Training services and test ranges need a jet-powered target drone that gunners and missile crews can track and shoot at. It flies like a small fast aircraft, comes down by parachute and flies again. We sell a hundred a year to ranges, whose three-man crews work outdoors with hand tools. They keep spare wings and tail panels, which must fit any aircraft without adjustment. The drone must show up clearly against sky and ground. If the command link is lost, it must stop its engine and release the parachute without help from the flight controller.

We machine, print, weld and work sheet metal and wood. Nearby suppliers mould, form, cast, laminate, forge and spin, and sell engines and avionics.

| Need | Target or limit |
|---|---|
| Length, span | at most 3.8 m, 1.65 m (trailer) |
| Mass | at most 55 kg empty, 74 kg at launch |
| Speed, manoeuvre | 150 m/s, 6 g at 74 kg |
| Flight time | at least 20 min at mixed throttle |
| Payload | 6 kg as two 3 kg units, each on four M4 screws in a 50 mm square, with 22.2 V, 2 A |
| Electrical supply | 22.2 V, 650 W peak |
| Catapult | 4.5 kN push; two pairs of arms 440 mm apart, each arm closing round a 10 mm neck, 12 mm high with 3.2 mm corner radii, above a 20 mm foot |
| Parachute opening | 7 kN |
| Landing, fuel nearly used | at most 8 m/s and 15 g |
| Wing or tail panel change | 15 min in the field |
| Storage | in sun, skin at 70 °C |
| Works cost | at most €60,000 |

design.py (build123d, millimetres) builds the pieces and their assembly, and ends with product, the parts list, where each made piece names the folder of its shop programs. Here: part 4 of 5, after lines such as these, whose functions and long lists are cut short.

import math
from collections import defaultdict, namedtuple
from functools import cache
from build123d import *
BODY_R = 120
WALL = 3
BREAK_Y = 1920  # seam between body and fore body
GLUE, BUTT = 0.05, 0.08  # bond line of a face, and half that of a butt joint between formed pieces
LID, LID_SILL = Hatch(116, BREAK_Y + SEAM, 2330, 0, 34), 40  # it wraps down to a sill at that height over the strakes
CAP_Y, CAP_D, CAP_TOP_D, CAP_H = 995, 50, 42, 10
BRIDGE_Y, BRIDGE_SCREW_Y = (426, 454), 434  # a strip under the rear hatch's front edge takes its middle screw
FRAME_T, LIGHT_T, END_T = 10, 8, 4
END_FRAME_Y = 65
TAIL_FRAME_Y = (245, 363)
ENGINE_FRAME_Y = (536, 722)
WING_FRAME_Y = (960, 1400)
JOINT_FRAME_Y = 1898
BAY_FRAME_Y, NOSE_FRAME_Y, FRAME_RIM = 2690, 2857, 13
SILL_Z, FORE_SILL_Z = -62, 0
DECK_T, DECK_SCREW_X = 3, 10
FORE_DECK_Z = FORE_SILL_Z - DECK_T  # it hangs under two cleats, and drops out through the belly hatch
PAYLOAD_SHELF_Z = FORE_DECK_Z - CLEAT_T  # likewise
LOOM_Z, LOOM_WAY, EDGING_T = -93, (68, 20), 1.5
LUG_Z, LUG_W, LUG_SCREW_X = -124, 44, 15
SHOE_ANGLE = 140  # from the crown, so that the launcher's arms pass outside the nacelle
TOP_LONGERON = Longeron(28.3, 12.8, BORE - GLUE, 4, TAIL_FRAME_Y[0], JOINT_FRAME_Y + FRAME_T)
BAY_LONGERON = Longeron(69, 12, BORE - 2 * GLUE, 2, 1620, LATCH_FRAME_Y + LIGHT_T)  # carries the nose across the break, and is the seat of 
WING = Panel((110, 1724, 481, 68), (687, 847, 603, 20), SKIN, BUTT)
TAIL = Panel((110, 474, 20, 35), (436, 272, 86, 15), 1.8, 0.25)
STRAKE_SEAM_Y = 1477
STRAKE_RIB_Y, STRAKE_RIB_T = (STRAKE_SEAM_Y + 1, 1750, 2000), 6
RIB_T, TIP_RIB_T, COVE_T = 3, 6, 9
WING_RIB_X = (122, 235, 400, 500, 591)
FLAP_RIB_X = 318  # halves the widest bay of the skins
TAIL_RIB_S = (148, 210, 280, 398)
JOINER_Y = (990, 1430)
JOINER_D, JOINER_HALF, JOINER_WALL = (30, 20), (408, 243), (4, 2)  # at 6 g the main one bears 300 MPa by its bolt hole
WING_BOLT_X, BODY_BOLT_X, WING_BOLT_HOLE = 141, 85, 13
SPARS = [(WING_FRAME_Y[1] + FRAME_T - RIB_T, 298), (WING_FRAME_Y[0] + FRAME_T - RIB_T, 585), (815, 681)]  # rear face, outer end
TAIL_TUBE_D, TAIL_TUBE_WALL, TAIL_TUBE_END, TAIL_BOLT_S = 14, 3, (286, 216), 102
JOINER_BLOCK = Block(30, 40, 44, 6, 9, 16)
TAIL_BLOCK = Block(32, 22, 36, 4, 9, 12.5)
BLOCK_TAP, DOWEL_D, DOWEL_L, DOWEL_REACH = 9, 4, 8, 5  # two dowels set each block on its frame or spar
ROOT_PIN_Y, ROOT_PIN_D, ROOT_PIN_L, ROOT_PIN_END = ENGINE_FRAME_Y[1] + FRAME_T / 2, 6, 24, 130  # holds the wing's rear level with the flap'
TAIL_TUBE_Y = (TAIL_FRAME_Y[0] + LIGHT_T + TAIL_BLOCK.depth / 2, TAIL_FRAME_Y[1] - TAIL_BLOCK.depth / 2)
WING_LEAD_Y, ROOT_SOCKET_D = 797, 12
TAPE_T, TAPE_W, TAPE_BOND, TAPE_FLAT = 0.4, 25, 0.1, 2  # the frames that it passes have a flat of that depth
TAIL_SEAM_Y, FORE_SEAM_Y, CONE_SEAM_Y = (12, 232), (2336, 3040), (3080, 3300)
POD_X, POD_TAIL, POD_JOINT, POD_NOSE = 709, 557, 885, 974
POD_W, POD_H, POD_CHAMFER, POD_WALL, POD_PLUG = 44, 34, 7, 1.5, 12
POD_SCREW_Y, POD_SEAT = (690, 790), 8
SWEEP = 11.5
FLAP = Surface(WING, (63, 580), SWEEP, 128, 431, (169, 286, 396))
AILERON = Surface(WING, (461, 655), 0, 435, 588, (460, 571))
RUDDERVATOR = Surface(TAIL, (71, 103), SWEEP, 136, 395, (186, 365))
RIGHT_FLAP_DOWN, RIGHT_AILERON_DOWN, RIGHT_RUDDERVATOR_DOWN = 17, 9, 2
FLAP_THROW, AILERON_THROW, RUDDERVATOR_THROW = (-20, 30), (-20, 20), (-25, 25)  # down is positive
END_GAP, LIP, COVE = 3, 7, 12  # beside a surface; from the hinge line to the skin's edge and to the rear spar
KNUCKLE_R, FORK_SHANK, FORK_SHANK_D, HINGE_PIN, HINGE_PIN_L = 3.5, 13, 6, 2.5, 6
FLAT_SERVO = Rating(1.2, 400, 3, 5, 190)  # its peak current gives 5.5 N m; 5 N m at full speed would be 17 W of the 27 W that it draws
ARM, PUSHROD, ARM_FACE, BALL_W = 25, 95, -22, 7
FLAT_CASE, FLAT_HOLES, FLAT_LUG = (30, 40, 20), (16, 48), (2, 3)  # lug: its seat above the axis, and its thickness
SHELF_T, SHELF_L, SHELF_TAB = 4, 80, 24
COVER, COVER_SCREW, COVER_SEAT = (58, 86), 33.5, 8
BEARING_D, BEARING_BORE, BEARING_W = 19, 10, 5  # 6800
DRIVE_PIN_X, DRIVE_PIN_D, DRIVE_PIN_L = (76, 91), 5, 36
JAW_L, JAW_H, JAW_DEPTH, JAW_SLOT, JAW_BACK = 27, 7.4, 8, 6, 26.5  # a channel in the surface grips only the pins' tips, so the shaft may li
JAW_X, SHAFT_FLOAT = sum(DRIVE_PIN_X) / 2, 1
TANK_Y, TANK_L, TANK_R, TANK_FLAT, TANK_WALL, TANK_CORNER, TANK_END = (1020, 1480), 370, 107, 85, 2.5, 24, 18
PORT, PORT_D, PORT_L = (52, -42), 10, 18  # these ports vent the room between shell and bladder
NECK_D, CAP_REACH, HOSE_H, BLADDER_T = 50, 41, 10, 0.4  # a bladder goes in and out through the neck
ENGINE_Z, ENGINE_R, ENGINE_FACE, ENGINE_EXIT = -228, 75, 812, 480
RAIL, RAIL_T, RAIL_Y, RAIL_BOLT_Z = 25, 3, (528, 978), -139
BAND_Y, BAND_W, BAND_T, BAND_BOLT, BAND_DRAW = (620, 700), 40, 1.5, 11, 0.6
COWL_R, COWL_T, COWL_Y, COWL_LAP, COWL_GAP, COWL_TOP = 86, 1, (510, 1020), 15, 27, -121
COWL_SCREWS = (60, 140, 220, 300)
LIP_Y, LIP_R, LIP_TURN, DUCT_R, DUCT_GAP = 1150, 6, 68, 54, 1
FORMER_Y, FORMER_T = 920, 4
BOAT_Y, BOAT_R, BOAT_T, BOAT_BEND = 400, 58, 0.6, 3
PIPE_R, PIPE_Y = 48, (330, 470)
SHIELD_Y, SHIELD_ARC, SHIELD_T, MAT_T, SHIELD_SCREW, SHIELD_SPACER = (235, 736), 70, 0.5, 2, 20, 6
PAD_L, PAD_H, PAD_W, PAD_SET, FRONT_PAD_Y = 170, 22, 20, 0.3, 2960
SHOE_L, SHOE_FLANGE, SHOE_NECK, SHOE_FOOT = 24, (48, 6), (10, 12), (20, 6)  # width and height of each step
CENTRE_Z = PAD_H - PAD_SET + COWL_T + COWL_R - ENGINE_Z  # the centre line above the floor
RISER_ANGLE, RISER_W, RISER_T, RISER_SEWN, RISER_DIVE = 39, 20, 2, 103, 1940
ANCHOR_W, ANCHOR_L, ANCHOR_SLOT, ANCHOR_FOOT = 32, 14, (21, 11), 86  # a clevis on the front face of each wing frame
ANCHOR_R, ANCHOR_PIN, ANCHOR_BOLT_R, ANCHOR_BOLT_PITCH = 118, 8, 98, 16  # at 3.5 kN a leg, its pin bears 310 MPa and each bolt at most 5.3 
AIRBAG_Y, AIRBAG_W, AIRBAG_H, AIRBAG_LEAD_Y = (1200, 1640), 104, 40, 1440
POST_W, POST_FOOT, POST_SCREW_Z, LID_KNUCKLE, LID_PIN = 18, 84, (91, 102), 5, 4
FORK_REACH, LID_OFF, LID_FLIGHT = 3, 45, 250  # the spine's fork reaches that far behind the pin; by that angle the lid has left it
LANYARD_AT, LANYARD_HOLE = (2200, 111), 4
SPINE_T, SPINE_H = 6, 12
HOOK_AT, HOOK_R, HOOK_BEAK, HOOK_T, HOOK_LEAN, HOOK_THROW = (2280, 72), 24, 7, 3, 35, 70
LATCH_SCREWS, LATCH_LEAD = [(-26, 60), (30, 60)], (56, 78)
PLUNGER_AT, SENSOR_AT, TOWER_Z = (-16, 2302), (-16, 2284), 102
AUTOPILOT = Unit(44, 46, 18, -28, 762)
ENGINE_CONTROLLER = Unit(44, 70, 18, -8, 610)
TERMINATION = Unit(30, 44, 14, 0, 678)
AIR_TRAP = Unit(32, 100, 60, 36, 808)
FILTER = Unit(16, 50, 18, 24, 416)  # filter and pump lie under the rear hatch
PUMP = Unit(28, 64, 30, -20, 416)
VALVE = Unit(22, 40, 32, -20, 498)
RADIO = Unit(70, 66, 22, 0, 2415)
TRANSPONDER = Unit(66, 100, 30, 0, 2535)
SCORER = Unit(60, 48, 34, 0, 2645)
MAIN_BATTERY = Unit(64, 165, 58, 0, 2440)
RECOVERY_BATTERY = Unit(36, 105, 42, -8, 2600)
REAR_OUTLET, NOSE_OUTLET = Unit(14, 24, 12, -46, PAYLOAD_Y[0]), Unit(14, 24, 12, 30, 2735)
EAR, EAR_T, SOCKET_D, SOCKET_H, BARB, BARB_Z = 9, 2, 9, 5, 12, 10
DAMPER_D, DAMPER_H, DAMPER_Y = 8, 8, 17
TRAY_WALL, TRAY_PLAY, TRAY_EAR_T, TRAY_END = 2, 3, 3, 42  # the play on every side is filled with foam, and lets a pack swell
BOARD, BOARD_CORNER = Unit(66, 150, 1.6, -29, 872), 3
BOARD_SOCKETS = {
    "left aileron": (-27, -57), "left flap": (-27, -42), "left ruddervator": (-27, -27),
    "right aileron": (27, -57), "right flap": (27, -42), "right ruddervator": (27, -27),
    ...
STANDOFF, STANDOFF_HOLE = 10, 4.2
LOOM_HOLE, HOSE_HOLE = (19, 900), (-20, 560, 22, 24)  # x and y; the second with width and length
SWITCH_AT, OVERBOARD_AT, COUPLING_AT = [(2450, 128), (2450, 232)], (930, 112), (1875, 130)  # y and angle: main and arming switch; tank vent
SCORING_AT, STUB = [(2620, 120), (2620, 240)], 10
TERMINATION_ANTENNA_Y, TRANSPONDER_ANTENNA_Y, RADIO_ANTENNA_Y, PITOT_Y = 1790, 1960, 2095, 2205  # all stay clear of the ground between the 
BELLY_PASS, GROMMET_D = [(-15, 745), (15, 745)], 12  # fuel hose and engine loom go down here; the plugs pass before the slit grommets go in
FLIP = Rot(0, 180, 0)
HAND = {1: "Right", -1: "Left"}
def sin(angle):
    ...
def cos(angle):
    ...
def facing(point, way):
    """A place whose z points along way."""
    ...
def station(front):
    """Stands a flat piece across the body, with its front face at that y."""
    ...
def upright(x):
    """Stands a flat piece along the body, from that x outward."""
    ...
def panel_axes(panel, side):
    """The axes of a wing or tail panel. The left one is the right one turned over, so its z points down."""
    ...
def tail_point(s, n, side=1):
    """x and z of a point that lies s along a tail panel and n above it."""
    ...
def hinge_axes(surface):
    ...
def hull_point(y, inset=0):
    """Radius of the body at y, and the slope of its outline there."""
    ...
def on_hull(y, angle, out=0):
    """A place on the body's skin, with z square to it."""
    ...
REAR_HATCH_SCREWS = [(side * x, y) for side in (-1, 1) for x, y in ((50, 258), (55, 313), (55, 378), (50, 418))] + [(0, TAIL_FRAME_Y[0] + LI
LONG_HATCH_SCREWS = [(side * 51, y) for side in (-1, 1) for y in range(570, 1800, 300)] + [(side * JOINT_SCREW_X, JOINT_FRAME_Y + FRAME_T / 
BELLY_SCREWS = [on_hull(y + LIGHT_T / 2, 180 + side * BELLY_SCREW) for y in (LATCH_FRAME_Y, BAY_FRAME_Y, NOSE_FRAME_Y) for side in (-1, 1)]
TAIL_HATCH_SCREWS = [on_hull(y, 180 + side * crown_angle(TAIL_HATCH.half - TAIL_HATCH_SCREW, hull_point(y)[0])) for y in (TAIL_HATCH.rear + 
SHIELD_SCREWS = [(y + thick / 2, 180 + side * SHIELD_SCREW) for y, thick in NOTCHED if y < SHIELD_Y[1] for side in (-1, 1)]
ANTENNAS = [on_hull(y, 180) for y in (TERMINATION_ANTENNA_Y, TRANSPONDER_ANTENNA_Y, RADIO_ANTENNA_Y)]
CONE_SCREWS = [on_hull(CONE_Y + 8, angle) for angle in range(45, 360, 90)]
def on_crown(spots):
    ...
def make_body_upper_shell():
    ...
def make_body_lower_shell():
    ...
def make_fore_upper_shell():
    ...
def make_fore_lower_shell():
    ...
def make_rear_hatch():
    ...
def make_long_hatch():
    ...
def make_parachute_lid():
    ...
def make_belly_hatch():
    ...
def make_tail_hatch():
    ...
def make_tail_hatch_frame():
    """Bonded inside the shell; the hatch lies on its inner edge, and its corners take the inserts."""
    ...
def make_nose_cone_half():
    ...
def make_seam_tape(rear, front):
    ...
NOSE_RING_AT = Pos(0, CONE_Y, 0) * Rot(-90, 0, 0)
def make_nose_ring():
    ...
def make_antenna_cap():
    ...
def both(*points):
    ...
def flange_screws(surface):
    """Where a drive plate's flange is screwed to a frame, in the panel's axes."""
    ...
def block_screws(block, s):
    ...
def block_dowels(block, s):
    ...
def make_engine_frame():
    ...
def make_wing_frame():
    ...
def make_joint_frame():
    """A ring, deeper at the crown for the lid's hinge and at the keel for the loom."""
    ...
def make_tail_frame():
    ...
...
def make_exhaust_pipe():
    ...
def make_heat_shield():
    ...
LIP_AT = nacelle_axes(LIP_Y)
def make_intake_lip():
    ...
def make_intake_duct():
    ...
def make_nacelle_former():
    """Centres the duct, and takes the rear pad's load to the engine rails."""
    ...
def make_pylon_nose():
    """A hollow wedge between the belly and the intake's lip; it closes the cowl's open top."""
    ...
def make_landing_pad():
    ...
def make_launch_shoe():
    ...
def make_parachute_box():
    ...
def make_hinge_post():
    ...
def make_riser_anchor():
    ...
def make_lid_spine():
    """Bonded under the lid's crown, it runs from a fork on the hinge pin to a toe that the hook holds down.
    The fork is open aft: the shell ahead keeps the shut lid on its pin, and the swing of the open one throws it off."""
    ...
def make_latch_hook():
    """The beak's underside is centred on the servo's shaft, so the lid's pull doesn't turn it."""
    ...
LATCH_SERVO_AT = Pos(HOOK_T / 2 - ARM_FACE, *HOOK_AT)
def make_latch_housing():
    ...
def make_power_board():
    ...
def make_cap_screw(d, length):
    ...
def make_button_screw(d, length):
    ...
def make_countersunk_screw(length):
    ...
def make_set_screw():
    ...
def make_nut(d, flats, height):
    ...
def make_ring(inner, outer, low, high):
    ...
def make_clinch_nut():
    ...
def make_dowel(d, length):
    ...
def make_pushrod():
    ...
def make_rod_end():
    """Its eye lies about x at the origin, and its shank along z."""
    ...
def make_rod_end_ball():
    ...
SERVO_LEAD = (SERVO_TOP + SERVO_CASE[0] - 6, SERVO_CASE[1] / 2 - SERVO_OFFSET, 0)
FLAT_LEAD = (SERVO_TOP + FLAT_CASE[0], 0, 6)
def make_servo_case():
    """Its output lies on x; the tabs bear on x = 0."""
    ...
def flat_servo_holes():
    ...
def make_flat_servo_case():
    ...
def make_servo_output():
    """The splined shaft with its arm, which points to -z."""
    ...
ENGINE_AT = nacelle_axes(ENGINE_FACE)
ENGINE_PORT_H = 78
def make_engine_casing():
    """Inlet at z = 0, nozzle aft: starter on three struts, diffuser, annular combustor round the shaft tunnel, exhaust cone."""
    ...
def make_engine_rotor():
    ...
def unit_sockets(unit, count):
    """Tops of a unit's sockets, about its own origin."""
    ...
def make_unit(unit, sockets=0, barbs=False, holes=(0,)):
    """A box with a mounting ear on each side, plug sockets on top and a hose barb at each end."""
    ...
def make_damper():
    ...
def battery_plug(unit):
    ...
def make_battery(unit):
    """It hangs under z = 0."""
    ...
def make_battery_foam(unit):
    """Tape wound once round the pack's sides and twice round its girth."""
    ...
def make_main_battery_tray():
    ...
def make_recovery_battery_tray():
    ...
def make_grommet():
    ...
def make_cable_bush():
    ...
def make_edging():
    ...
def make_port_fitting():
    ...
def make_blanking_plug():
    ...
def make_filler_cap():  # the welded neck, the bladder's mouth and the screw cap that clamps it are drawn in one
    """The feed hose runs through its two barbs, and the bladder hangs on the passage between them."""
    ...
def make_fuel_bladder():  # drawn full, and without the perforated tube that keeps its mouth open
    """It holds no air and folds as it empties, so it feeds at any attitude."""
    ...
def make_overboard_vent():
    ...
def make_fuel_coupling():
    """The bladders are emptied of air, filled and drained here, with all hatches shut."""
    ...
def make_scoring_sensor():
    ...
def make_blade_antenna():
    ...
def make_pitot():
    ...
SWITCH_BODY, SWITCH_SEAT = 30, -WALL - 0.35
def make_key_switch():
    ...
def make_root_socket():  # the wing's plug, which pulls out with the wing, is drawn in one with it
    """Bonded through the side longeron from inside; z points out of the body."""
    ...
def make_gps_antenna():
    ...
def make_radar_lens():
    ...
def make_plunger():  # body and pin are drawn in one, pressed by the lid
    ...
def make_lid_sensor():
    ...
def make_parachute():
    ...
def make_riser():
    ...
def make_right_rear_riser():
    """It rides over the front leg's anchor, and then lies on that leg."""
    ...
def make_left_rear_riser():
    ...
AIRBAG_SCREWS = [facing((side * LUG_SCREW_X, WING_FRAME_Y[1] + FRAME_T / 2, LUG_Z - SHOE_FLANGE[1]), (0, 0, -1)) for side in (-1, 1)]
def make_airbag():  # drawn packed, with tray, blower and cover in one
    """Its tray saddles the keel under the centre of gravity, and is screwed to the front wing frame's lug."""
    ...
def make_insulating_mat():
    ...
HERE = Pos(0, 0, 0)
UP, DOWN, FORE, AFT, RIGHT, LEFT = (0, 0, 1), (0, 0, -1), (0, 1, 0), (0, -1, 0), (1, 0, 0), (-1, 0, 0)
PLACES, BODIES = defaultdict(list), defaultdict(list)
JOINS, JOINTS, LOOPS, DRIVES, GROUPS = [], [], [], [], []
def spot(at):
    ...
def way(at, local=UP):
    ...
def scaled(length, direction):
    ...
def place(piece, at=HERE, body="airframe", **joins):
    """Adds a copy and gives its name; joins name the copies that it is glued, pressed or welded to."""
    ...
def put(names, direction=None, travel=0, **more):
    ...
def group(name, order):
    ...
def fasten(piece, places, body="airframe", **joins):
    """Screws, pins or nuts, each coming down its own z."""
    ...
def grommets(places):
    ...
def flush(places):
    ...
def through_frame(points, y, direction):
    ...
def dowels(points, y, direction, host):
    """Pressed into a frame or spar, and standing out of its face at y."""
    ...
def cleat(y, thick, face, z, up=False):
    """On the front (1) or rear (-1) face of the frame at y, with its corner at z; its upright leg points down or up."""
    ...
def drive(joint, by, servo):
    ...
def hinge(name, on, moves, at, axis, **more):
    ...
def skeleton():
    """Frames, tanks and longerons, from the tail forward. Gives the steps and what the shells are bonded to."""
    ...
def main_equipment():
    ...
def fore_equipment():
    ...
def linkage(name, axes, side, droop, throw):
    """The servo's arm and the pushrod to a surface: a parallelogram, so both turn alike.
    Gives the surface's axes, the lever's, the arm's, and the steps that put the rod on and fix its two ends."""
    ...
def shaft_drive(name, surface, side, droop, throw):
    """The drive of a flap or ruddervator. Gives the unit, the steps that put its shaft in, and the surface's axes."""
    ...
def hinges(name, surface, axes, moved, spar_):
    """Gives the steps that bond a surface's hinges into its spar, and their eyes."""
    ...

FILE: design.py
def skinned(name, surface, moved, core, skins):
    """Gives the steps that bond a surface's skins on its core, that on the -z side first."""
    skins = [place(piece, moved * hinge_axes(surface).inverse(), name, glue=core) for piece in skins]
    JOINS.append([*skins, "glue"])
    return [put(skin, way(moved, side), 40) for skin, side in zip(skins, (DOWN, UP))]


def hinge_spar_at(surface):
    return hinge_axes(surface) * station(COVE + COVE_T)


def driven(kind, name, surface, moved, eyes):
    """A flap or ruddervator, with the jaw for its drive pins bonded in from the root."""
    core = place(f"{kind} core", moved, name, glue=eyes)
    jaw = place("Drive jaw", moved * Pos(JAW_X, -JAW_BACK, 0) * Rot(-90, 0, 0), name, glue=core)
    return group(name, [put(core), put(jaw, way(moved, LEFT), 45), *skinned(name, surface, moved, core, (f"Mirrored {kind.lower()} skin", f"{kind} skin"))])


def wing(side, flap_axes):
    """With its surfaces bonded on, a wing is one spare part: two bolts out and the flap at neutral, it slides off joiners and drive pins."""
    hand, axes = HAND[side], panel_axes(WING, side)
    flap, aileron, top = f"{hand.lower()} flap", f"{hand.lower()} aileron", way(axes)
    skins = [place(f"{hand} wing {face} skin") for face in ("lower", "upper")][::side]
    JOINS.append([*skins, "glue"])
    order = [put(skins[0]), put(place("Wing edge tape", axes, glue=skins), top, 30)]
    for k, piece in enumerate(("Front spar", "Main spar", "Rear spar")):
        spar_ = place(piece, axes * station(SPARS[k][0] + RIB_T), glue=skins)
        if k < 2:
            block = place(("Front joiner block", "Main joiner block")[k], Pos(side * WING_BOLT_X, JOINER_Y[1 - k], 0))
            screws = fasten("Screw M4x10", through_frame(block_screws(JOINER_BLOCK, side * WING_BOLT_X), SPARS[k][0], AFT))
            spar_ = group(f"{hand} {piece}".lower(), [put(spar_), *dowels(block_dowels(JOINER_BLOCK, side * WING_BOLT_X), SPARS[k][0] + RIB_T, FORE, spar_), put(block, FORE, 10), *screws])
        order.append(put(spar_, top, 70))
    ribs = [place(f"Wing {which} rib", axes * upright(x), glue=skins) for which, x in zip(("root", "inner", "middle", "servo", "outer", "tip"), (*WING_RIB_X, WING.tip[0] - TIP_RIB_T))]
    shelf = place("Servo shelf", axes * Pos(0, 0, -SHELF_T / 2), glue=ribs[2:4])
    bay = group(f"{aileron} bay", [put(shelf), put(ribs[2], way(axes, LEFT), 10), put(ribs[3], way(axes, RIGHT), 10)])
    coves = [place(piece, axes * hinge_spar_at(surface), glue=skins) for piece, surface in (("Flap spar", FLAP), ("Aileron spar", AILERON))]
    order += [put(name, top, 70) for name in (*ribs[:2], place("Wing flap rib", axes * upright(FLAP_RIB_X), glue=skins), bay, *ribs[4:], *coves, place("Wing front rib", axes * station(STRAKE_SEAM_Y), glue=skins))]
    order += [*grommets([axes * Pos(0, WING_LEAD_Y, 0) * upright(x) for x in WING_RIB_X[1:3]]), put(skins[1], top, 70)]

    own = axes * hinge_axes(AILERON)
    moved, _, arm, rod, horn_screw = linkage(aileron, own, side, RIGHT_AILERON_DOWN * (side > 0), AILERON_THROW)
    seat = own * Pos(0, PUSHROD, 0) * Rot(90 + 90 * side, 0, 0)
    servo = [place("Flat servo", seat), place("Flat servo arm", arm, f"{aileron} arm")]
    drive(aileron, servo, FLAT_SERVO)
    order += [put(servo, DOWN, 60), *fasten("Button screw M3x8", [seat * Pos(x, y, sum(FLAT_LUG)) for x, y in flat_servo_holes()])]
    order += [put(place(f"{hand} servo cover"), DOWN, 40), *fasten("Button screw M3x10", [facing((side * x, y, -COVER_SEAT), DOWN) for x, y in COVER_SCREWS])]
    order.append(put(place(f"{hand} blister", glue=f"{hand} wing upper skin-1"), UP, 20))
    flap_hinges, flap_eyes = hinges(flap, FLAP, axes * hinge_axes(FLAP), flap_axes, coves[0])
    aileron_hinges, aileron_eyes = hinges(aileron, AILERON, own, moved, coves[1])
    at = axes * Pos(POD_X, 0, 0)
    pod = place("Pod", at)
    order += [*flap_hinges, *aileron_hinges, put(group(f"{hand.lower()} pod", [put(pod), put(place("Pod nose", at, glue=pod), FORE, 15)]), (side, 0, 0), 10)]
    order += fasten("Screw M4x16", [at * facing((POD_SEAT - POD_W / 2, y, 0), RIGHT) for y in POD_SCREW_Y])

    core = place(f"{hand} aileron core", moved, aileron, glue=aileron_eyes)
    insert = fasten("Insert M4x6", [moved * facing((ARM_FACE, 0, -side * ARM), LEFT)], aileron, press=core)
    covering = skinned(aileron, AILERON, moved, core, [f"{hand} aileron {face} skin" for face in ("lower", "upper")][::side])
    return [
        put(group(f"{hand.lower()} wing", order), (side, 0, 0), JOINER_HALF[0] - BODY_R + 10),
        *fasten("Screw M6x45", [Pos(side * WING_BOLT_X, y, JOINER_BLOCK.height / 2) for y in JOINER_Y]),
        put(driven("Flap", flap, FLAP, flap_axes, flap_eyes), way(flap_axes, AFT), 55),
        put(group(aileron, [put(core), *insert, *covering]), way(moved, AFT), 40),
        *rod,
        *horn_screw,
    ]


def tail(side, moved):
    """Like a wing, it slides off with its surface once its two bolts are out."""
    hand, axes = HAND[side], panel_axes(TAIL, side)
    name, top, outward = f"{hand.lower()} ruddervator", way(axes), way(axes, RIGHT)
    skins = [place(f"{hand} tail {face} skin", axes) for face in ("lower", "upper")][::side]
    JOINS.append([*skins, "glue"])
    ribs = [place(f"Tail {which} rib", axes * upright(s), glue=skins) for which, s in zip(("root", "inner", "middle", "outer"), TAIL_RIB_S)]
    tubes = [place(piece, axes * Pos(0, y, 0) * Rot(90 - 90 * side, 0, 0), glue=ribs[: 3 - k]) for k, (piece, y) in enumerate(zip(("Rear tail tube", "Front tail tube"), TAIL_TUBE_Y))]
    ladder = group(f"{hand.lower()} tail frame", [put(ribs[0]), put(tubes, outward, 70), put(ribs[1], outward, 120), put(ribs[2], outward, 20)])
    cove = place("Ruddervator spar", axes * hinge_spar_at(RUDDERVATOR), glue=skins)
    order = [put(skins[0])] + [put(item, top, 40) for item in (place("Tail edge tape", axes, glue=skins), ladder, ribs[3], cove, place("Tail tip", axes, glue=skins), skins[1])]
    aft = way(moved, (-sin(SWEEP), -cos(SWEEP), 0))
    fitted, eyes = hinges(name, RUDDERVATOR, axes * hinge_axes(RUDDERVATOR), moved, cove)
    return [
        put(group(f"{hand.lower()} tail", order + fitted), outward, 70),
        *fasten("Screw M4x35", [axes * facing((TAIL_BOLT_S, y, side * TAIL_BLOCK.height / 2), (0, 0, side)) for y in TAIL_TUBE_Y]),
        put(driven("Ruddervator", name, RUDDERVATOR, moved, eyes), path=[scaled(14, way(moved, AFT)), scaled(45, aft)]),
    ]


def strake(side, shells, lower):
    """Both skins are bonded to the shells all along the root: at 6 g that seam bears 0.5 MPa."""
    axes = panel_axes(WING, side)
    skins = [place(piece, axes, glue=on) for piece, on in zip(("Mirrored strake skin", "Strake skin"), (lower, shells)[::side])]
    JOINS.append([*skins, "glue"])
    ribs = [place(f"{which} strake rib", axes * station(y + STRAKE_RIB_T), glue=skins + shells[:1] * (y < BREAK_Y)) for which, y in zip(("Rear", "Middle", "Front"), STRAKE_RIB_Y)]
    order = [put(skins[0])] + [put(item, way(axes), 40) for item in (place("Strake edge tape", axes, glue=skins), ribs, skins[1])]
    return put(group(f"{HAND[side].lower()} strake", order), (side, 0, 0), 20)


def seam_tapes(piece, shells):
    """Laid into the upper half, with half their width standing out for the lower one."""
    return put([place(piece, at, glue=shells) for at in (HERE, FLIP)], DOWN, 20)


def shield(belly):
    order = [put(place("Shield spacer", at), way(at), 5) for at in (on_hull(*screw) for screw in SHIELD_SCREWS)]
    order += [put(place("Insulating mat", station(SHIELD_Y[1]), glue=belly), DOWN, 30), put(place("Heat shield", station(SHIELD_Y[1])), DOWN, 30)]
    return order + fasten("Button screw M3x10", [on_hull(*at, out=MAT_T + SHIELD_T) for at in SHIELD_SCREWS])


def engine():
    rails = [[put(place(f"{hand} engine rail", Pos(0, 0, LUG_Z))), *grommets([Pos(*at, LUG_Z - RAIL_T)])] for hand, at in zip(HAND.values(), BELLY_PASS[::-1])]
    order = [put(group(f"rail {k + 1}", rail), DOWN, 20) for k, rail in enumerate(rails)]
    order += fasten("Screw M5x16", [facing((x, y, LUG_Z - RAIL_T), DOWN) for x, y in both(*[(LUG_SCREW_X, y) for y in RAIL_SCREW_Y])])
    unit = [place("Engine", ENGINE_AT), place("Engine rotor", ENGINE_AT, "engine rotor")]
    bands = [place("Engine band", nacelle_axes(y + BAND_W / 2), clamp=unit[0]) for y in BAND_Y]
    hinge("engine", "airframe", "engine rotor", ENGINE_AT, list(FORE))
    DRIVES.append({"joint": "engine", "by": unit, "rated": 10, "peak": 12, "speed": 98000 * 6})
    order.append(put(group("engine", [put(unit), put(bands[1], AFT, 260), put(bands[0], AFT, 180)]), DOWN, 40))
    tab = RAIL_T + BAND_DRAW + BAND_T
    order += fasten("Screw M6x20", [facing((tab, y, RAIL_BOLT_Z), RIGHT) for y in BAND_BOLT_Y]) + fasten("Lock nut M6", [facing((-tab, y, RAIL_BOLT_Z), LEFT) for y in BAND_BOLT_Y])
    order += [put([place("Cowl spacer", at, glue=f"{hand} engine rail-1") for at in cowl_bolts(side, RAIL_T)], (side, 0, 0), 30) for side, hand in HAND.items()]
    cowl, cone, lip = place("Cowl", nacelle_axes(COWL_Y[1])), place("Nacelle cone", BOAT_AT), place("Intake lip", LIP_AT)
    rear = [put(cone), put(place("Exhaust pipe", nacelle_axes(PIPE_Y[1]), weld=cone), AFT, 80), put(cowl, FORE, 20)]  # TIG
    rear += fasten("Button screw M3x6", [on_nacelle(COWL_SCREW_Y[0], a, COWL_R + COWL_T) for a in COWL_SCREWS])
    rear += fasten("Lock nut M3", [on_nacelle(COWL_SCREW_Y[0], a, COWL_R - BOAT_T - 0.16) * FLIP for a in COWL_SCREWS])
    order += [put(group("cowl", rear), AFT, COWL_Y[1] - ENGINE_EXIT + 10), *fasten("Screw M6x65", cowl_bolts(1)), *fasten("Lock nut M6", cowl_bolts(-1))]
    front = [put(lip), *fasten("Clinch nut M3", [on_nacelle(COWL_SCREW_Y[1], a, COWL_R - COWL_T - 0.16) * FLIP for a in COWL_SCREWS], press=lip)]
    front += [put(place("Intake duct", nacelle_axes(LIP_Y + COWL_T), weld=lip), FORE, 350), put(place("Pylon nose", glue=lip), UP, 20)]  # TIG
    front.append(put(place("Nacelle former", nacelle_axes(FORMER_Y), weld="Intake duct-1"), AFT, FORMER_Y - ENGINE_FACE + 10))  # TIG
    order += [put(group("intake", front), FORE, 220), *fasten("Button screw M3x6", [on_nacelle(COWL_SCREW_Y[1], a, COWL_R + COWL_T) for a in COWL_SCREWS])]
    return order + [put(place("Landing pad", Pos(0, COWL_Y[1] - COWL_LAP - PAD_L / 2, PAD_H - CENTRE_Z) * upright(-PAD_W / 2), glue=cowl), DOWN, 10)]


def recovery():
    pack, housing = place("Parachute"), "Latch housing-1"
    order = [put(place("Lid plunger", Pos(*PLUNGER_AT, TOWER_Z), glue=housing), UP, 40), put(place("Lid sensor", Pos(*SENSOR_AT, TOWER_Z), glue=housing), UP, 60), put(pack, UP, 200)]
    order += [put(place(piece, Rot(0, side * RISER_ANGLE, 0)), in_place="threaded") for side, hand in HAND.items() for piece in ("Riser", f"{hand} rear riser")]
    order += [put(place("Airbag"), DOWN, 30), *fasten("Screw M5x16", AIRBAG_SCREWS)]
    line = Pos(0, BREAK_Y, BODY_R)
    spine, post = place("Lid spine", upright(-SPINE_T / 2), "lid"), place("Hinge post", line * upright(-POST_W / 2))
    hinged = [put(spine), put(post, DOWN, 20), put(place("Lid pin", line * upright(-POST_W / 2), press=post), RIGHT, 20)]
    hinge("lid", "airframe", "lid", line, [0, round(cos(LID_OFF), 6), round(sin(LID_OFF), 6)], type="turn-slide", about=list(RIGHT), comes_out=True, holds_by="load",
          range={"turn": [0, LID_OFF], "slide": [0, LID_FLIGHT]}, after={"latch": HOOK_THROW, "lid.turn": LID_OFF})  # fmt: skip
    order.append(put(group("lid hinge", hinged), path=[[(SPINE_T + HOOK_T) / 2 + 0.2, 0, 0], [0, 0, 60]]))  # its toe slips in sideways under the hook
    order += fasten("Screw M4x16", through_frame([(0, z) for z in POST_SCREW_Z], JOINT_FRAME_Y, AFT))
    return order + [put(place("Parachute lid", HERE, "lid", glue=spine), UP, BODY_R - LID_SILL + 10)]


def hatches():
    order = []
    for piece, unit in (("Main battery", MAIN_BATTERY), ("Recovery battery", RECOVERY_BATTERY)):
        at = Pos(unit.x, unit.y, FORE_DECK_Z)
        pack = place(piece, at * Pos(0, 0, -TRAY_PLAY))
        taped = group(f"{piece.lower()} in foam", [put(pack), put(place(f"{piece} foam", at * Pos(0, 0, -TRAY_PLAY), glue=pack), in_place="wound")])
        order.append(put(group(piece.lower(), [put(place(f"{piece} tray", at)), put(taped, UP, unit.h + 15)]), DOWN, 130))
        order += fasten("Button screw M3x6", [at * facing((x, y, -TRAY_EAR_T), DOWN) for x, y in tray_screws(unit)])
    order += [put(place("Belly hatch"), DOWN, 50), put(place("Tail hatch"), DOWN, 50), *fasten("Painted screw M3x8", BELLY_SCREWS + TAIL_HATCH_SCREWS)]
    long, at = place("Long hatch"), on_hull(CAP_Y, 0)
    cap = place("Antenna cap", at, glue=long)
    capped = group("antenna", [put(cap), put(place("Satellite antenna", at, glue=cap), DOWN, 15)])
    order += [put(group("long hatch", [put(long), put(capped, UP, 15)]), UP, 30), put(place("Rear hatch"), UP, 30)]
    return order + fasten("Countersunk screw M3x8", flush(on_crown(LONG_HATCH_SCREWS + REAR_HATCH_SCREWS)))


def lay_out():
    """Places every copy, and gives the order of assembly."""
    BODIES["airframe"] = []
    order, frames, sides, tops, bays = skeleton()
    order += main_equipment()
    flaps = {side: shaft_drive(f"{hand.lower()} flap", FLAP, side, RIGHT_FLAP_DOWN * (side > 0), FLAP_THROW) for side, hand in HAND.items()}
    tails = {side: shaft_drive(f"{hand.lower()} ruddervator", RUDDERVATOR, side, RIGHT_RUDDERVATOR_DOWN * (side > 0), RUDDERVATOR_THROW) for side, hand in HAND.items()}
    order += [put(flaps[side][0], UP, 150) for side in HAND] + [put(tails[side][0], AFT, 30) for side in HAND]
    order += fasten("Screw M4x16", through_frame(both(*flange_screws(FLAP)), ENGINE_FRAME_Y[0], AFT) + through_frame(both(*flange_screws(FLAP)), ENGINE_FRAME_Y[1] + FRAME_T, FORE))
    tail_screws = both(*[tail_point(*p) for p in flange_screws(RUDDERVATOR)])
    order.append(put([place("Screw M4x12", at) for at in through_frame(tail_screws, TAIL_FRAME_Y[0] + LIGHT_T, FORE)], path=[scaled(45, FORE), scaled(130, UP)]))
    order += [put(place("End frame", station(END_FRAME_Y + END_T)), AFT, 10), *fasten("Screw M4x8", through_frame(tail_screws, END_FRAME_Y, AFT))]
    order += [step for side in HAND for step in flaps[side][1]]
    for longeron, names in ((TOP_LONGERON, tops), (BAY_LONGERON, bays)):
        order += [put(name, (sin(side * longeron.angle), 0, cos(longeron.angle)), 20) for side, name in zip(HAND, names)]

    bay, nose = place("Bay frame", station(BAY_FRAME_Y + LIGHT_T)), place("Nose frame", station(NOSE_FRAME_Y + LIGHT_T))
    body_frames, fore_frames = frames[:-3], frames[-3:] + [bay, nose]
    bay = group("bay frame", [put(bay), *cleat(BAY_FRAME_Y, LIGHT_T, -1, FORE_SILL_Z, up=True), *cleat(BAY_FRAME_Y, LIGHT_T, 1, FORE_SILL_Z)])
    nose = group("nose frame", [put(nose), *cleat(NOSE_FRAME_Y, LIGHT_T, -1, FORE_SILL_Z)])
    # The shells are bonded with structural polyurethane adhesive, which stays elastic: at 70 C it bears 2.5 MPa at the ends of the top longerons.
    upper = [place("Body upper shell", glue=body_frames + sides + tops + bays), place("Fore upper shell", glue=fore_frames + sides + bays)]
    lower = [place("Body lower shell", glue=body_frames + sides + upper[:1]), place("Fore lower shell", glue=fore_frames + sides + upper[1:])]
    ring = place("Nose ring", NOSE_RING_AT, glue=[upper[1], lower[1]])
    order.append(put(group("body top", [put(upper[0]), seam_tapes("Tail seam tape", [upper[0], lower[0]]), put(place("Hatch bridge", station(BRIDGE_Y[1]), glue=upper[0]), DOWN, 20)]), UP, 130))
    order.append(put(group("fore top", [put(upper[1]), seam_tapes("Fore seam tape", [upper[1], lower[1]]), put(bay, DOWN, 110), put(nose, DOWN, 100), put(ring, DOWN, 70)]), UP, 130))
    order += [step for side in HAND for step in tails[side][1]]
    land = place("Tail hatch frame", glue=lower[0])
    inserts = fasten("Insert M3x5", [at * Pos(0, 0, -WALL - 0.3) for at in TAIL_HATCH_SCREWS], press=land)
    order.append(put(group("body bottom", [put(lower[0]), put(group("tail hatch frame", [put(land), *inserts]), UP, 30)]), DOWN, 130))
    switches = [on_hull(*at) for at in SWITCH_AT]
    order.append(put(group("fore bottom", [put(lower[1]), *[put(place("Key switch", at), way(at, DOWN), 15) for at in switches], *fasten("Switch nut", switches)]), DOWN, 130))
    fittings = [("Overboard vent", on_hull(*OVERBOARD_AT)), ("Fuel coupling", on_hull(*COUPLING_AT)), ("Pitot tube", on_hull(PITOT_Y, 180))]
    fittings += [("Blade antenna", at) for at in ANTENNAS] + [("Scoring sensor", on_hull(*at)) for at in SCORING_AT]
    order += [put(place(piece, at, glue=lower[at.position.Y > BREAK_Y]), way(at), 25) for piece, at in fittings]
    top = place("Nose cone half")
    bottom = place("Nose cone half", FLIP, glue=top)
    cone = group("nose cone", [put(top), seam_tapes("Cone seam tape", [top, bottom]), put(bottom, DOWN, 20)])
    order += [put(place("Radar lens", NOSE_RING_AT, glue=ring), FORE, 20), put(cone, FORE, 110), *fasten("Painted screw M3x8", CONE_SCREWS)]

    order += [strake(side, upper, lower) for side in HAND]
    for side in HAND:
        order += tail(side, tails[side][2]) + wing(side, flaps[side][2])
    order += shield(lower[0]) + engine()
    for at in (Rot(0, 180 + side * SHOE_ANGLE, 0) * Pos(0, y + FRAME_T / 2, LUG_Z) for y in WING_FRAME_Y for side in HAND):  # astride the centre of gravity
        order.append(put(place("Launch shoe", at * station(SHOE_L / 2)), way(at, DOWN), 10))
        order += fasten("Screw M5x16", [at * facing((side * LUG_SCREW_X, 0, -SHOE_FLANGE[1]), DOWN) for side in HAND])
    r, slope = hull_point(FRONT_PAD_Y)
    order.append(put(place("Landing pad", Pos(0, FRONT_PAD_Y, PAD_SET - r) * Rot(-slope, 0, 0) * upright(-PAD_W / 2), glue=lower[1]), DOWN, 10))
    order += recovery() + fore_equipment() + hatches()
    return GROUPS + order


# ================================================================ Cables and hoses


def lead(d, *corners, finish="black rubber", start="airframe"):
    """A cable along straight runs, with a bend of a little over three diameters at each corner; start: the body that holds its first end."""
    points = [c.position if isinstance(c, Location) else Vector(c) for c in corners]
    ways = [(b - a).normalized() for a, b in zip(points, points[1:])]
    through = [(points[0], ways[0])]
    for corner, before, after in zip(points[1:], ways, ways[1:]):
        reach = max(3.3 * d * math.tan(math.radians(before.get_angle(after)) / 2), d)
        through += [(corner - before * reach, before), (corner + after * reach, after)]
    through.append((points[-1], ways[-1]))
    return {"d": d, "finish": finish, "through": [["airframe" if k else start, spot(tuple(p)), [round(v, 4) for v in w]] for k, (p, w) in enumerate(through)]}


def from_board(socket_, z):
    """Up from one of the board's sockets."""
    x, y = BOARD_SOCKETS[socket_]
    return (BOARD.x + x, BOARD.y + y, SILL_Z + STANDOFF + BOARD.h), (BOARD.x + x, BOARD.y + y, z)


def to_unit(unit, k, count, z, deck_top=SILL_Z + DECK_T):
    """Down into one of a unit's sockets."""
    _, y, top = unit_sockets(unit, count)[k]
    return (unit.x, unit.y + y, z), (unit.x, unit.y + y, deck_top + top)


def barb(unit, end, out=0):
    return unit.x, unit.y + end * (unit.l / 2 + BARB + out), SILL_Z + DECK_T + BARB_Z


def dive(socket_, z, along, lane):
    """From the board down through the deck's edged slot, and into its lane under the tanks and the parachute box."""
    return *from_board(socket_, z), *descent(z, along, lane)


def descent(z, along, lane):
    x, y = LOOM_HOLE
    return (x, y + along, z), (x, y + along, LOOM_Z), (lane, WING_FRAME_Y[0] - 8, LOOM_Z)

def cables():
    loom, fore_top, damped = [], FORE_DECK_Z + DECK_T, SILL_Z + DECK_T + DAMPER_H
    for side, hand in HAND.items():
        hand, x = hand.lower(), AILERON.pivot[0] + FLAT_LEAD[0] + 2
        loom.append(lead(3, *from_board(f"{hand} aileron", 12), (side * 76, WING_LEAD_Y, 12), (side * 88, WING_LEAD_Y, 0), (side * 100, WING_LEAD_Y, 0)))
        loom.append(lead(3, (side * 130, WING_LEAD_Y, 0), (side * 410, WING_LEAD_Y, 0), (side * (x + 13), WING_LEAD_Y, -FLAT_LEAD[2]), (side * (x + 13), SHELF_Y, -FLAT_LEAD[2]), (side * x, SHELF_Y, -FLAT_LEAD[2])))
        plugs = [[panel_axes(s.panel, side) * hinge_axes(s) * Pos(SERVO_LEAD[0], PUSHROD + SERVO_LEAD[1] + out, 0) for out in (2, 14)] for s in (FLAP, RUDDERVATOR)]
        loom.append(lead(3, *plugs[0], (side * 76, 750, 0), (side * 64, 780, 28), *from_board(f"{hand} flap", 28)[::-1]))
        x, y, z = plugs[1][1].position + Vector(way(panel_axes(TAIL, side))) * 46 * side
        loom.append(lead(3, *plugs[1], (x, y, z), (x, 790, z), *from_board(f"{hand} ruddervator", z)[::-1]))
    master, arming = (on_hull(*at, out=SWITCH_SEAT - 18) for at in SWITCH_AT)
    main, spare = (Pos(unit.x, unit.y, FORE_DECK_Z - TRAY_PLAY) * battery_plug(unit) for unit in (MAIN_BATTERY, RECOVERY_BATTERY))
    plug, (_, y, z) = LATCH_SERVO_AT * Pos(*FLAT_LEAD), LATCH_SERVO_AT.position
    loom += [
        lead(4, *from_board("autopilot", -8), *to_unit(AUTOPILOT, 1, 2, -8, damped)),
        lead(3, (0, CAP_Y, BODY_R + 1), (0, CAP_Y, 92), (0, 753, 92), (0, 753, 30), *to_unit(AUTOPILOT, 0, 2, 10, damped)),
        lead(3, *from_board("termination", -2), *to_unit(TERMINATION, 1, 2, -2)),
        lead(3, *to_unit(TERMINATION, 0, 2, 34)[::-1], (6, 740, 34), *descent(34, -20, 0), (0, TERMINATION_ANTENNA_Y, LOOM_Z), on_hull(TERMINATION_ANTENNA_Y, 180, -STUB)),
        lead(5, *from_board("engine", 45), (-12, 760, 45), *to_unit(ENGINE_CONTROLLER, 2, 3, 45), finish="red rubber"),
        lead(5, *to_unit(ENGINE_CONTROLLER, 1, 3, 20)[::-1], (BELLY_PASS[1][0], 645, 20), (*BELLY_PASS[1], 20), (*BELLY_PASS[1], ENGINE_Z + ENGINE_PORT_H)),
        lead(3, *to_unit(ENGINE_CONTROLLER, 0, 3, 8)[::-1], (0, 450, 8), *to_unit(PUMP, 0, 1, 8)),
        lead(3, *from_board("valve", 54), (-20, 760, 54), *to_unit(VALVE, 0, 1, 54)),
        lead(4, *from_board("rear payload", 64), (-8, 760, 64), (-8, 410, 64), (-8, 385, -24), *to_unit(REAR_OUTLET, 1, 2, -24)),
        lead(7, *from_board("main battery", 0), *descent(0, 24, 22)[:2], (25, 1010, LOOM_Z), (25, 2360, LOOM_Z), master * Pos(0, -42, 0), master * Pos(0, -13, 0), finish="red rubber"),
        lead(7, master * Pos(0, 13, 0), master * Pos(0, 133, 0), main * Pos(0, 0, 60), main * Pos(0, 0, SOCKET_H), finish="red rubber"),
        lead(4, *dive("recovery battery", -25, 4, -25), (-25, 2372, LOOM_Z), arming * Pos(0, -45, 0), arming * Pos(0, -13, 0), finish="red rubber"),
        lead(4, arming * Pos(0, 13, 0), arming * Pos(0, 110, 0), spare * Pos(0, 0, 38), spare * Pos(0, 0, SOCKET_H), finish="red rubber"),
        lead(4, *dive("avionics", -5, -4, 11), (11, 2362, LOOM_Z), (-50, 2366, -84), (-68, 2366, -40), (-68, 2366, 50), *to_unit(RADIO, 0, 4, 50, fore_top)),
        lead(4, *dive("nose payload", 14, 12, 16), (16, 2345, LOOM_Z), (16, 2540, -86), (40, 2660, -55), (60, 2730, -40), (62, 2730, 35), *to_unit(NOSE_OUTLET, 0, 2, 35, PAYLOAD_SHELF_Z + DECK_T)),
        lead(4, *dive("airbag", 22, -12, -7), (-7, AIRBAG_LEAD_Y - 60, LOOM_Z), (0, AIRBAG_LEAD_Y, LOOM_Z), on_hull(AIRBAG_LEAD_Y, 180, -STUB)),
        lead(3, *dive("latch", 8, -27, -17), (-17, 2346, LOOM_Z), (52, 2350, -84), (75, 2352, -45), (75, 2352, 50), (LATCH_LEAD[0], 2352, z + FLAT_LEAD[2]), (LATCH_LEAD[0], y, z + FLAT_LEAD[2]), plug * Pos(2, 0, 0)),
        lead(2, (*SENSOR_AT, TOWER_Z - 36), (*SENSOR_AT, 48), (24, y, 48), (24, y, z - FLAT_CASE[2] / 2)),  # it joins the latch's four-core lead; it is drawn to the servo's case
        lead(3, *to_unit(RADIO, 3, 4, 52, fore_top)[::-1], *to_unit(TRANSPONDER, 0, 3, 52, fore_top)),
        lead(3, *to_unit(TRANSPONDER, 2, 3, 56, fore_top)[::-1], *to_unit(SCORER, 0, 3, 56, fore_top)),
    ]
    for socket_, y, x, turn, wall, top in (((RADIO, 1, 4), PITOT_Y, -10, 2353, -76, 60), ((RADIO, 2, 4), RADIO_ANTENNA_Y, -4, 2346, -84, 76), ((TRANSPONDER, 1, 3), TRANSPONDER_ANTENNA_Y, 4, 2346, 84, 68)):
        above, end = to_unit(*socket_, top, fore_top)
        loom.append(lead(3, on_hull(y, 180, -STUB), (0, y, LOOM_Z), (x, y + 40, LOOM_Z), (x, turn, LOOM_Z), (wall, turn, -58), (wall, turn, 20), (0.7 * wall, above[1], top), above, end))
    for k, at in enumerate(SCORING_AT):
        (x, y, z), (above, end) = on_hull(*at, out=-30).position, to_unit(SCORER, k + 1, 3, 62, fore_top)
        loom.append(lead(3, on_hull(*at, out=-STUB), (x, y, z), (x, y, 20), (0.7 * x, above[1], 62), above, end))
    (x, z), top, (rear, front) = PORT, TANK_FLAT + HOSE_H, (y + TANK_L / 2 for y in TANK_Y)
    hoses = [  # from the coupling through both bladders' caps to the engine; then the vent of the two shells
        [on_hull(*COUPLING_AT, out=-PORT_L), on_hull(*COUPLING_AT, out=-60), (0, COUPLING_AT[0], top), (0, front + CAP_REACH, top)],
        [(0, front - CAP_REACH, top), (0, rear + CAP_REACH, top)],
        [(0, rear - CAP_REACH, top), (0, 1130, top), (18, 1060, top), (18, 915, top), barb(AIR_TRAP, 1, 45), barb(AIR_TRAP, 1)],
        [barb(AIR_TRAP, -1), barb(AIR_TRAP, -1, 200), barb(FILTER, 1, 30), barb(FILTER, 1)],
        [barb(FILTER, -1), barb(FILTER, -1, 29), barb(PUMP, -1, 22), barb(PUMP, -1)],
        [barb(PUMP, 1), barb(VALVE, -1)],
        [barb(VALVE, 1), barb(VALVE, 1, 18), (VALVE.x, 585, LOOM_Z), (*BELLY_PASS[0], LOOM_Z), (*BELLY_PASS[0], ENGINE_Z + ENGINE_PORT_H)],
        [(x, TANK_Y[1] - PORT_L, z), (x, TANK_Y[0] + TANK_L + PORT_L, z)],
        [(x, TANK_Y[0] - PORT_L, z), (x, OVERBOARD_AT[0], z), on_hull(*OVERBOARD_AT, out=-33), on_hull(*OVERBOARD_AT, out=-PORT_L)],
    ]
    y, z = LANYARD_AT
    lanyard = [(SPINE_T / 2, y, z), (20, y, 109), (20, 1990, 109), (44, 1990, 102), (44, 2160, 102), (44, 2180, 93)]  # from the lid to the drogue
    loom.append(lead(3, *lanyard, finish="#e6dfc8 fabric", start="lid"))
    return loom + [lead(6, *hose, finish="yellow plastic") for hose in hoses]


ORANGE, BARE, STEEL, BROWN, BLACK = "#f04a06 paint", "aluminium", "stainless steel", "#6b4226 plastic", "black plastic"
LAMINATE = "phenolic laminate"  # glass-cloth grade
ENGINE = "turbojet engine 400 N, 98000 rpm, with starter motor, speed and exhaust temperature sensors"
PARACHUTE = "recovery parachute 22 m2 with slider in its bag, drogue 0.7 m2 with 5 s delay cutter, and four-leg aramid bridle 20 x 2, 15 kN a leg"
BLADDER = "nitrile-coated fuel bladder 10.7 l with perforated pick-up, spin-weld neck and screw cap with two hose barbs 4"
TAPE, GLASS = f"woven glass tape {TAPE_W} x {TAPE_T}, laid in epoxy", "#d9dcc4 fabric"


def servo_name(kind, servo):
    return f"{kind} 24 V {servo.amps} A, {servo.peak} N m, {servo.ratio}:1, magnetic encoder"


def made(name, material, finish, **more):
    return {name: {"folder": name.lower().replace(" ", "_"), "material": material, "finish": finish, **more}}


def bought(name, what, finish=None, grams=None, **more):
    return {name: {"bought": what, **({"finish": finish} if finish else {}), **({"grams": grams} if grams else {}), **more}}


def copies(piece, shape):
    return [at * shape for at in PLACES[piece]]


if __name__ == "__main__":
    order = lay_out()
    assembly = Compound(children=[
        *copies("Body upper shell", make_body_upper_shell()),  # Body upper shell
        *copies("Body lower shell", make_body_lower_shell()),  # Body lower shell
        *copies("Fore upper shell", make_fore_upper_shell()),  # Fore upper shell
        *copies("Fore lower shell", make_fore_lower_shell()),  # Fore lower shell
        *copies("Belly hatch", make_belly_hatch()),  # Belly hatch
        *copies("Tail hatch", make_tail_hatch()),  # Tail hatch
        *copies("Nose cone half", make_nose_cone_half()),  # Nose cone half
        *copies("Right wing upper skin", make_right_wing_upper_skin()),  # Right wing upper skin
        *copies("Right wing lower skin", make_right_wing_lower_skin()),  # Right wing lower skin
        *copies("Left wing upper skin", make_left_wing_upper_skin()),  # Left wing upper skin
        *copies("Left wing lower skin", make_left_wing_lower_skin()),  # Left wing lower skin
        *copies("Right tail upper skin", make_right_tail_upper_skin()),  # Right tail upper skin
        *copies("Right tail lower skin", make_right_tail_lower_skin()),  # Right tail lower skin
        *copies("Left tail upper skin", make_left_tail_upper_skin()),  # Left tail upper skin
        *copies("Left tail lower skin", make_left_tail_lower_skin()),  # Left tail lower skin
        *copies("Strake skin", make_strake_skin()),  # Strake skin
        *copies("Mirrored strake skin", make_mirrored_strake_skin()),  # Mirrored strake skin
        *copies("Flap skin", make_flap_skin()),  # Flap skin
        *copies("Mirrored flap skin", make_mirrored_flap_skin()),  # Mirrored flap skin
        *copies("Ruddervator skin", make_ruddervator_skin()),  # Ruddervator skin
        *copies("Mirrored ruddervator skin", make_mirrored_ruddervator_skin()),  # Mirrored ruddervator skin
        *copies("Right aileron upper skin", make_right_aileron_upper_skin()),  # Right aileron upper skin
        *copies("Right aileron lower skin", make_right_aileron_lower_skin()),  # Right aileron lower skin
        *copies("Left aileron upper skin", make_left_aileron_upper_skin()),  # Left aileron upper skin
        *copies("Left aileron lower skin", make_left_aileron_lower_skin()),  # Left aileron lower skin
        *copies("Antenna cap", make_antenna_cap()),  # Antenna cap
        *copies("Flap core", make_flap_core()),  # Flap core
        *copies("Right aileron core", make_right_aileron_core()),  # Right aileron core
        *copies("Left aileron core", make_left_aileron_core()),  # Left aileron core
        *copies("Ruddervator core", make_ruddervator_core()),  # Ruddervator core
        *copies("Tail tip", make_tail_tip()),  # Tail tip
        *copies("Pod", make_pod()),  # Pod
        *copies("Pod nose", make_pod_nose()),  # Pod nose
        *copies("Right blister", make_right_blister()),  # Right blister
        *copies("Left blister", make_left_blister()),  # Left blister
        *copies("Right servo cover", make_right_servo_cover()),  # Right servo cover
        *copies("Left servo cover", make_left_servo_cover()),  # Left servo cover
        *copies("Pylon nose", make_pylon_nose()),  # Pylon nose
        *copies("Tail hatch frame", make_tail_hatch_frame()),  # Tail hatch frame
        *copies("Latch housing", make_latch_housing()),  # Latch housing
        *copies("Main battery tray", make_main_battery_tray()),  # Main battery tray
        *copies("Recovery battery tray", make_recovery_battery_tray()),  # Recovery battery tray
        *copies("End frame", make_end_frame()),  # End frame
        *copies("Tail frame", make_tail_frame()),  # Tail frame
        *copies("Engine frame", make_engine_frame()),  # Engine frame
        *copies("Wing frame", make_wing_frame()),  # Wing frame
        *copies("Joint frame", make_joint_frame()),  # Joint frame
        *copies("Latch frame", make_latch_frame()),  # Latch frame
        *copies("Bay frame", make_bay_frame()),  # Bay frame
        *copies("Nose frame", make_nose_frame()),  # Nose frame
        *copies("Deck cleat", make_deck_cleat()),  # Deck cleat
        *copies("Nose ring", make_nose_ring()),  # Nose ring
        *copies("Main joiner block", make_main_joiner_block()),  # Main joiner block
        *copies("Front joiner block", make_front_joiner_block()),  # Front joiner block
        *copies("Tail fitting", make_tail_fitting()),  # Tail fitting
        *copies("Front tail fitting", make_front_tail_fitting()),  # Front tail fitting
        *copies("Wing root rib", make_wing_root_rib()),  # Wing root rib
        *copies("Wing inner rib", make_wing_inner_rib()),  # Wing inner rib
        *copies("Wing middle rib", make_wing_middle_rib()),  # Wing middle rib
        *copies("Wing tip rib", make_wing_tip_rib()),  # Wing tip rib
        *copies("Servo shelf", make_servo_shelf()),  # Servo shelf
        *copies("Tail root rib", make_tail_root_rib()),  # Tail root rib
        *copies("Tail inner rib", make_tail_inner_rib()),  # Tail inner rib
        *copies("Tail middle rib", make_tail_middle_rib()),  # Tail middle rib
        *copies("Right engine rail", make_right_engine_rail()),  # Right engine rail
        *copies("Left engine rail", make_left_engine_rail()),  # Left engine rail
        *copies("Bearing cup", make_bearing_cup()),  # Bearing cup
        *copies("Cowl spacer", make_cowl_spacer()),  # Cowl spacer
        *copies("Lid spine", make_lid_spine()),  # Lid spine
        *copies("Hinge post", make_hinge_post()),  # Hinge post
        *copies("Front spar", make_front_spar()),  # Front spar
        *copies("Main spar", make_main_spar()),  # Main spar
        *copies("Rear spar", make_rear_spar()),  # Rear spar
        *copies("Main joiner", make_main_joiner()),  # Main joiner
        *copies("Front joiner", make_front_joiner()),  # Front joiner
        *copies("Rear tail tube", make_rear_tail_tube()),  # Rear tail tube
        *copies("Front tail tube", make_front_tail_tube()),  # Front tail tube
        *copies("Lever", make_lever()),  # Lever
        *copies("Launch shoe", make_launch_shoe()),  # Launch shoe
        *copies("Riser anchor", make_riser_anchor()),  # Riser anchor
        *copies("Drive jaw", make_drive_jaw()),  # Drive jaw
        *copies("Hinge fork", make_hinge_fork()),  # Hinge fork
        *copies("Right top longeron", make_right_top_longeron()),  # Right top longeron
        *copies("Left top longeron", make_left_top_longeron()),  # Left top longeron
        *copies("Side longeron", make_side_longeron()),  # Side longeron
        *copies("Bay longeron", make_bay_longeron()),  # Bay longeron
        *copies("Hatch bridge", make_hatch_bridge()),  # Hatch bridge
        *copies("Drive plate", make_drive_plate()),  # Drive plate
        *copies("Main deck", make_main_deck()),  # Main deck
        *copies("Fore deck", make_fore_deck()),  # Fore deck
        *copies("Payload shelf", make_payload_shelf()),  # Payload shelf
        *copies("Parachute box", make_parachute_box()),  # Parachute box
        *copies("Long hatch", make_long_hatch()),  # Long hatch
        *copies("Rear hatch", make_rear_hatch()),  # Rear hatch
        *copies("Parachute lid", make_parachute_lid()),  # Parachute lid
        *copies("Cowl", make_cowl()),  # Cowl
        *copies("Intake lip", make_intake_lip()),  # Intake lip
        *copies("Intake duct", make_intake_duct()),  # Intake duct
        *copies("Nacelle former", make_nacelle_former()),  # Nacelle former
        *copies("Bay ring", make_bay_ring()),  # Bay ring
        *copies("Tank cradle", make_tank_cradle()),  # Tank cradle
        *copies("Wing servo rib", make_wing_servo_rib()),  # Wing servo rib
        *copies("Wing flap rib", make_wing_flap_rib()),  # Wing flap rib
        *copies("Wing front rib", make_wing_front_rib()),  # Wing front rib
        *copies("Rear strake rib", make_rear_strake_rib()),  # Rear strake rib
        *copies("Middle strake rib", make_middle_strake_rib()),  # Middle strake rib
        *copies("Front strake rib", make_front_strake_rib()),  # Front strake rib
        *copies("Wing outer rib", make_wing_outer_rib()),  # Wing outer rib
        *copies("Tail outer rib", make_tail_outer_rib()),  # Tail outer rib
        *copies("Flap spar", make_flap_spar()),  # Flap spar
        *copies("Aileron spar", make_aileron_spar()),  # Aileron spar
        *copies("Ruddervator spar", make_ruddervator_spar()),  # Ruddervator spar
        *copies("Latch hook", make_latch_hook()),  # Latch hook
        *copies("Engine band", make_engine_band()),  # Engine band
        *copies("Nacelle cone", make_nacelle_cone()),  # Nacelle cone
        *copies("Exhaust pipe", make_exhaust_pipe()),  # Exhaust pipe
        *copies("Heat shield", make_heat_shield()),  # Heat shield
        *copies("Torque shaft", make_torque_shaft()),  # Torque shaft
        *copies("Hinge eye", make_hinge_eye()),  # Hinge eye
        *copies("Fuel tank", make_fuel_tank()),  # Fuel tank
        *copies("Landing pad", make_landing_pad()),  # Landing pad
        *copies("Power board", make_power_board()),  # Power board
        *copies("Engine", make_engine_casing()),  # Engine
        *copies("Engine rotor", make_engine_rotor()),  # Engine rotor
        *copies("Servo", make_servo_case()),  # Servo
        *copies("Servo arm", make_servo_output()),  # Servo arm
        *copies("Flat servo", make_flat_servo_case()),  # Flat servo
        *copies("Flat servo arm", make_servo_output()),  # Flat servo arm
        *copies("Rod end", make_rod_end()),  # Rod end
        *copies("Rod end ball", make_rod_end_ball()),  # Rod end ball
        *copies("Pushrod", make_pushrod()),  # Pushrod
        *copies("Bearing outer ring", make_ring(13.4, BEARING_D, 0, BEARING_W)),  # Bearing outer ring
        *copies("Bearing inner ring", make_ring(BEARING_BORE, 12.9, 0, BEARING_W)),  # Bearing inner ring
        *copies("Autopilot", make_unit(AUTOPILOT, 2, holes=(-DAMPER_Y, DAMPER_Y))),  # Autopilot
        *copies("Damper", make_damper()),  # Damper
        *copies("Termination receiver", make_unit(TERMINATION, 2)),  # Termination receiver
        *copies("Engine controller", make_unit(ENGINE_CONTROLLER, 3)),  # Engine controller
        *copies("Air trap", make_unit(AIR_TRAP, barbs=True)),  # Air trap
        *copies("Fuel filter", make_unit(FILTER, barbs=True)),  # Fuel filter
        *copies("Fuel pump", make_unit(PUMP, 1, True)),  # Fuel pump
        *copies("Shut-off valve", make_unit(VALVE, 1, True)),  # Shut-off valve
        *copies("Radio", make_unit(RADIO, 4)),  # Radio
        *copies("Transponder", make_unit(TRANSPONDER, 3)),  # Transponder
        *copies("Miss-distance indicator", make_unit(SCORER, 3)),  # Miss-distance indicator
        *copies("Scoring sensor", make_scoring_sensor()),  # Scoring sensor
        *copies("Payload outlet", make_unit(REAR_OUTLET, 2)),  # Payload outlet
        *copies("Main battery", make_battery(MAIN_BATTERY)),  # Main battery
        *copies("Recovery battery", make_battery(RECOVERY_BATTERY)),  # Recovery battery
        *copies("Main battery foam", make_battery_foam(MAIN_BATTERY)),  # Main battery foam
        *copies("Recovery battery foam", make_battery_foam(RECOVERY_BATTERY)),  # Recovery battery foam
        *copies("Key switch", make_key_switch()),  # Key switch
        *copies("Switch nut", make_nut(12, 18, 6)),  # Switch nut
        *copies("Root socket", make_root_socket()),  # Root socket
        *copies("Satellite antenna", make_gps_antenna()),  # Satellite antenna
        *copies("Blade antenna", make_blade_antenna()),  # Blade antenna
        *copies("Pitot tube", make_pitot()),  # Pitot tube
        *copies("Radar lens", make_radar_lens()),  # Radar lens
        *copies("Grommet", make_grommet()),  # Grommet
        *copies("Cable bush", make_cable_bush()),  # Cable bush
        *copies("Edging", make_edging()),  # Edging
        *copies("Tank fitting", make_port_fitting()),  # Tank fitting
        *copies("Blanking plug", make_blanking_plug()),  # Blanking plug
        *copies("Filler cap", make_filler_cap()),  # Filler cap
        *copies("Fuel bladder", make_fuel_bladder()),  # Fuel bladder
        *copies("Fuel coupling", make_fuel_coupling()),  # Fuel coupling
        *copies("Overboard vent", make_overboard_vent()),  # Overboard vent
        *copies("Insulating mat", make_insulating_mat()),  # Insulating mat
        *copies("Parachute", make_parachute()),  # Parachute
        *copies("Riser", make_riser()),  # Riser
        *copies("Right rear riser", make_right_rear_riser()),  # Right rear riser
        *copies("Left rear riser", make_left_rear_riser()),  # Left rear riser
        *copies("Airbag", make_airbag()),  # Airbag
        *copies("Wing edge tape", make_edge_tape(WING)),  # Wing edge tape
        *copies("Tail edge tape", make_edge_tape(TAIL)),  # Tail edge tape
        *copies("Strake edge tape", make_strake_tape()),  # Strake edge tape
        *copies("Tail seam tape", make_seam_tape(*TAIL_SEAM_Y)),  # Tail seam tape
        *copies("Fore seam tape", make_seam_tape(*FORE_SEAM_Y)),  # Fore seam tape
        *copies("Cone seam tape", make_seam_tape(*CONE_SEAM_Y)),  # Cone seam tape
        *copies("Lid plunger", make_plunger()),  # Lid plunger
        *copies("Lid sensor", make_lid_sensor()),  # Lid sensor
        *copies("Drive pin", make_dowel(DRIVE_PIN_D, DRIVE_PIN_L)),  # Drive pin
        *copies("Hinge pin", make_dowel(HINGE_PIN, HINGE_PIN_L)),  # Hinge pin
        *copies("Lid pin", make_dowel(LID_PIN, POST_W)),  # Lid pin
        *copies("Anchor pin", make_dowel(ANCHOR_PIN, ANCHOR_W)),  # Anchor pin
        *copies("Root pin", make_dowel(ROOT_PIN_D, ROOT_PIN_L)),  # Root pin
        *copies("Dowel", make_dowel(DOWEL_D, DOWEL_L)),  # Dowel
        *copies("Standoff", make_ring(3, STANDOFF_HOLE, 0, STANDOFF)),  # Standoff
        *copies("Clinch nut M3", make_clinch_nut()),  # Clinch nut M3
        *copies("Insert M3x5", make_ring(3, 4, -5, 0)),  # Insert M3x5
        *copies("Insert M4x6", make_ring(4, 5, -6, 0)),  # Insert M4x6
        *copies("Set screw M4x6", make_set_screw()),  # Set screw M4x6
        *copies("Lock nut M3", make_nut(3, 5.5, 3.7)),  # Lock nut M3
        *copies("Nut M4", make_nut(4, 7, 3.2)),  # Nut M4
        *copies("Lock nut M6", make_nut(6, 10, 6)),  # Lock nut M6
        *copies("Shield spacer", make_ring(3.2, SHIELD_SPACER, 0, MAT_T - GLUE)),  # Shield spacer
        *copies("Painted screw M3x8", make_button_screw(3, 8)),  # Painted screw M3x8
        *copies("Screw M4x8", make_cap_screw(4, 8)),  # Screw M4x8
        *copies("Screw M4x10", make_cap_screw(4, 10)),  # Screw M4x10
        *copies("Screw M4x12", make_cap_screw(4, 12)),  # Screw M4x12
        *copies("Screw M4x16", make_cap_screw(4, 16)),  # Screw M4x16
        *copies("Screw M4x35", make_cap_screw(4, 35)),  # Screw M4x35
        *copies("Screw M5x16", make_cap_screw(5, 16)),  # Screw M5x16
        *copies("Screw M6x20", make_cap_screw(6, 20)),  # Screw M6x20
        *copies("Screw M6x45", make_cap_screw(6, 45)),  # Screw M6x45
        *copies("Screw M6x65", make_cap_screw(6, 65)),  # Screw M6x65
        *copies("Button screw M3x6", make_button_screw(3, 6)),  # Button screw M3x6
        *copies("Button screw M3x8", make_button_screw(3, 8)),  # Button screw M3x8
        *copies("Button screw M3x10", make_button_screw(3, 10)),  # Button screw M3x10
        *copies("Button screw M4x10", make_button_screw(4, 10)),  # Button screw M4x10
        *copies("Countersunk screw M3x8", make_countersunk_screw(8)),  # Countersunk screw M3x8
    ])

    def attitude(flaps, roll, pitch, yaw):
        """Joint values that set the surfaces to these angles from neutral."""
        return {
            "right flap": flaps - RIGHT_FLAP_DOWN, "left flap": flaps,
            "right aileron": -roll - RIGHT_AILERON_DOWN, "left aileron": roll,
            "right ruddervator": yaw - pitch - RIGHT_RUDDERVATOR_DOWN, "left ruddervator": -yaw - pitch,
        }  # fmt: skip

    product = {
        "name": "Jet target drone",
        "yearly": 100,
        "pieces": {
            **made("Body upper shell", "PC", ORANGE),
            **made("Body lower shell", "PC", ORANGE),
            **made("Fore upper shell", "PC", ORANGE),
            **made("Fore lower shell", "PC", ORANGE),
            **made("Belly hatch", "PC", ORANGE),
            **made("Tail hatch", "PC", ORANGE),
            **made("Nose cone half", "PC", ORANGE),
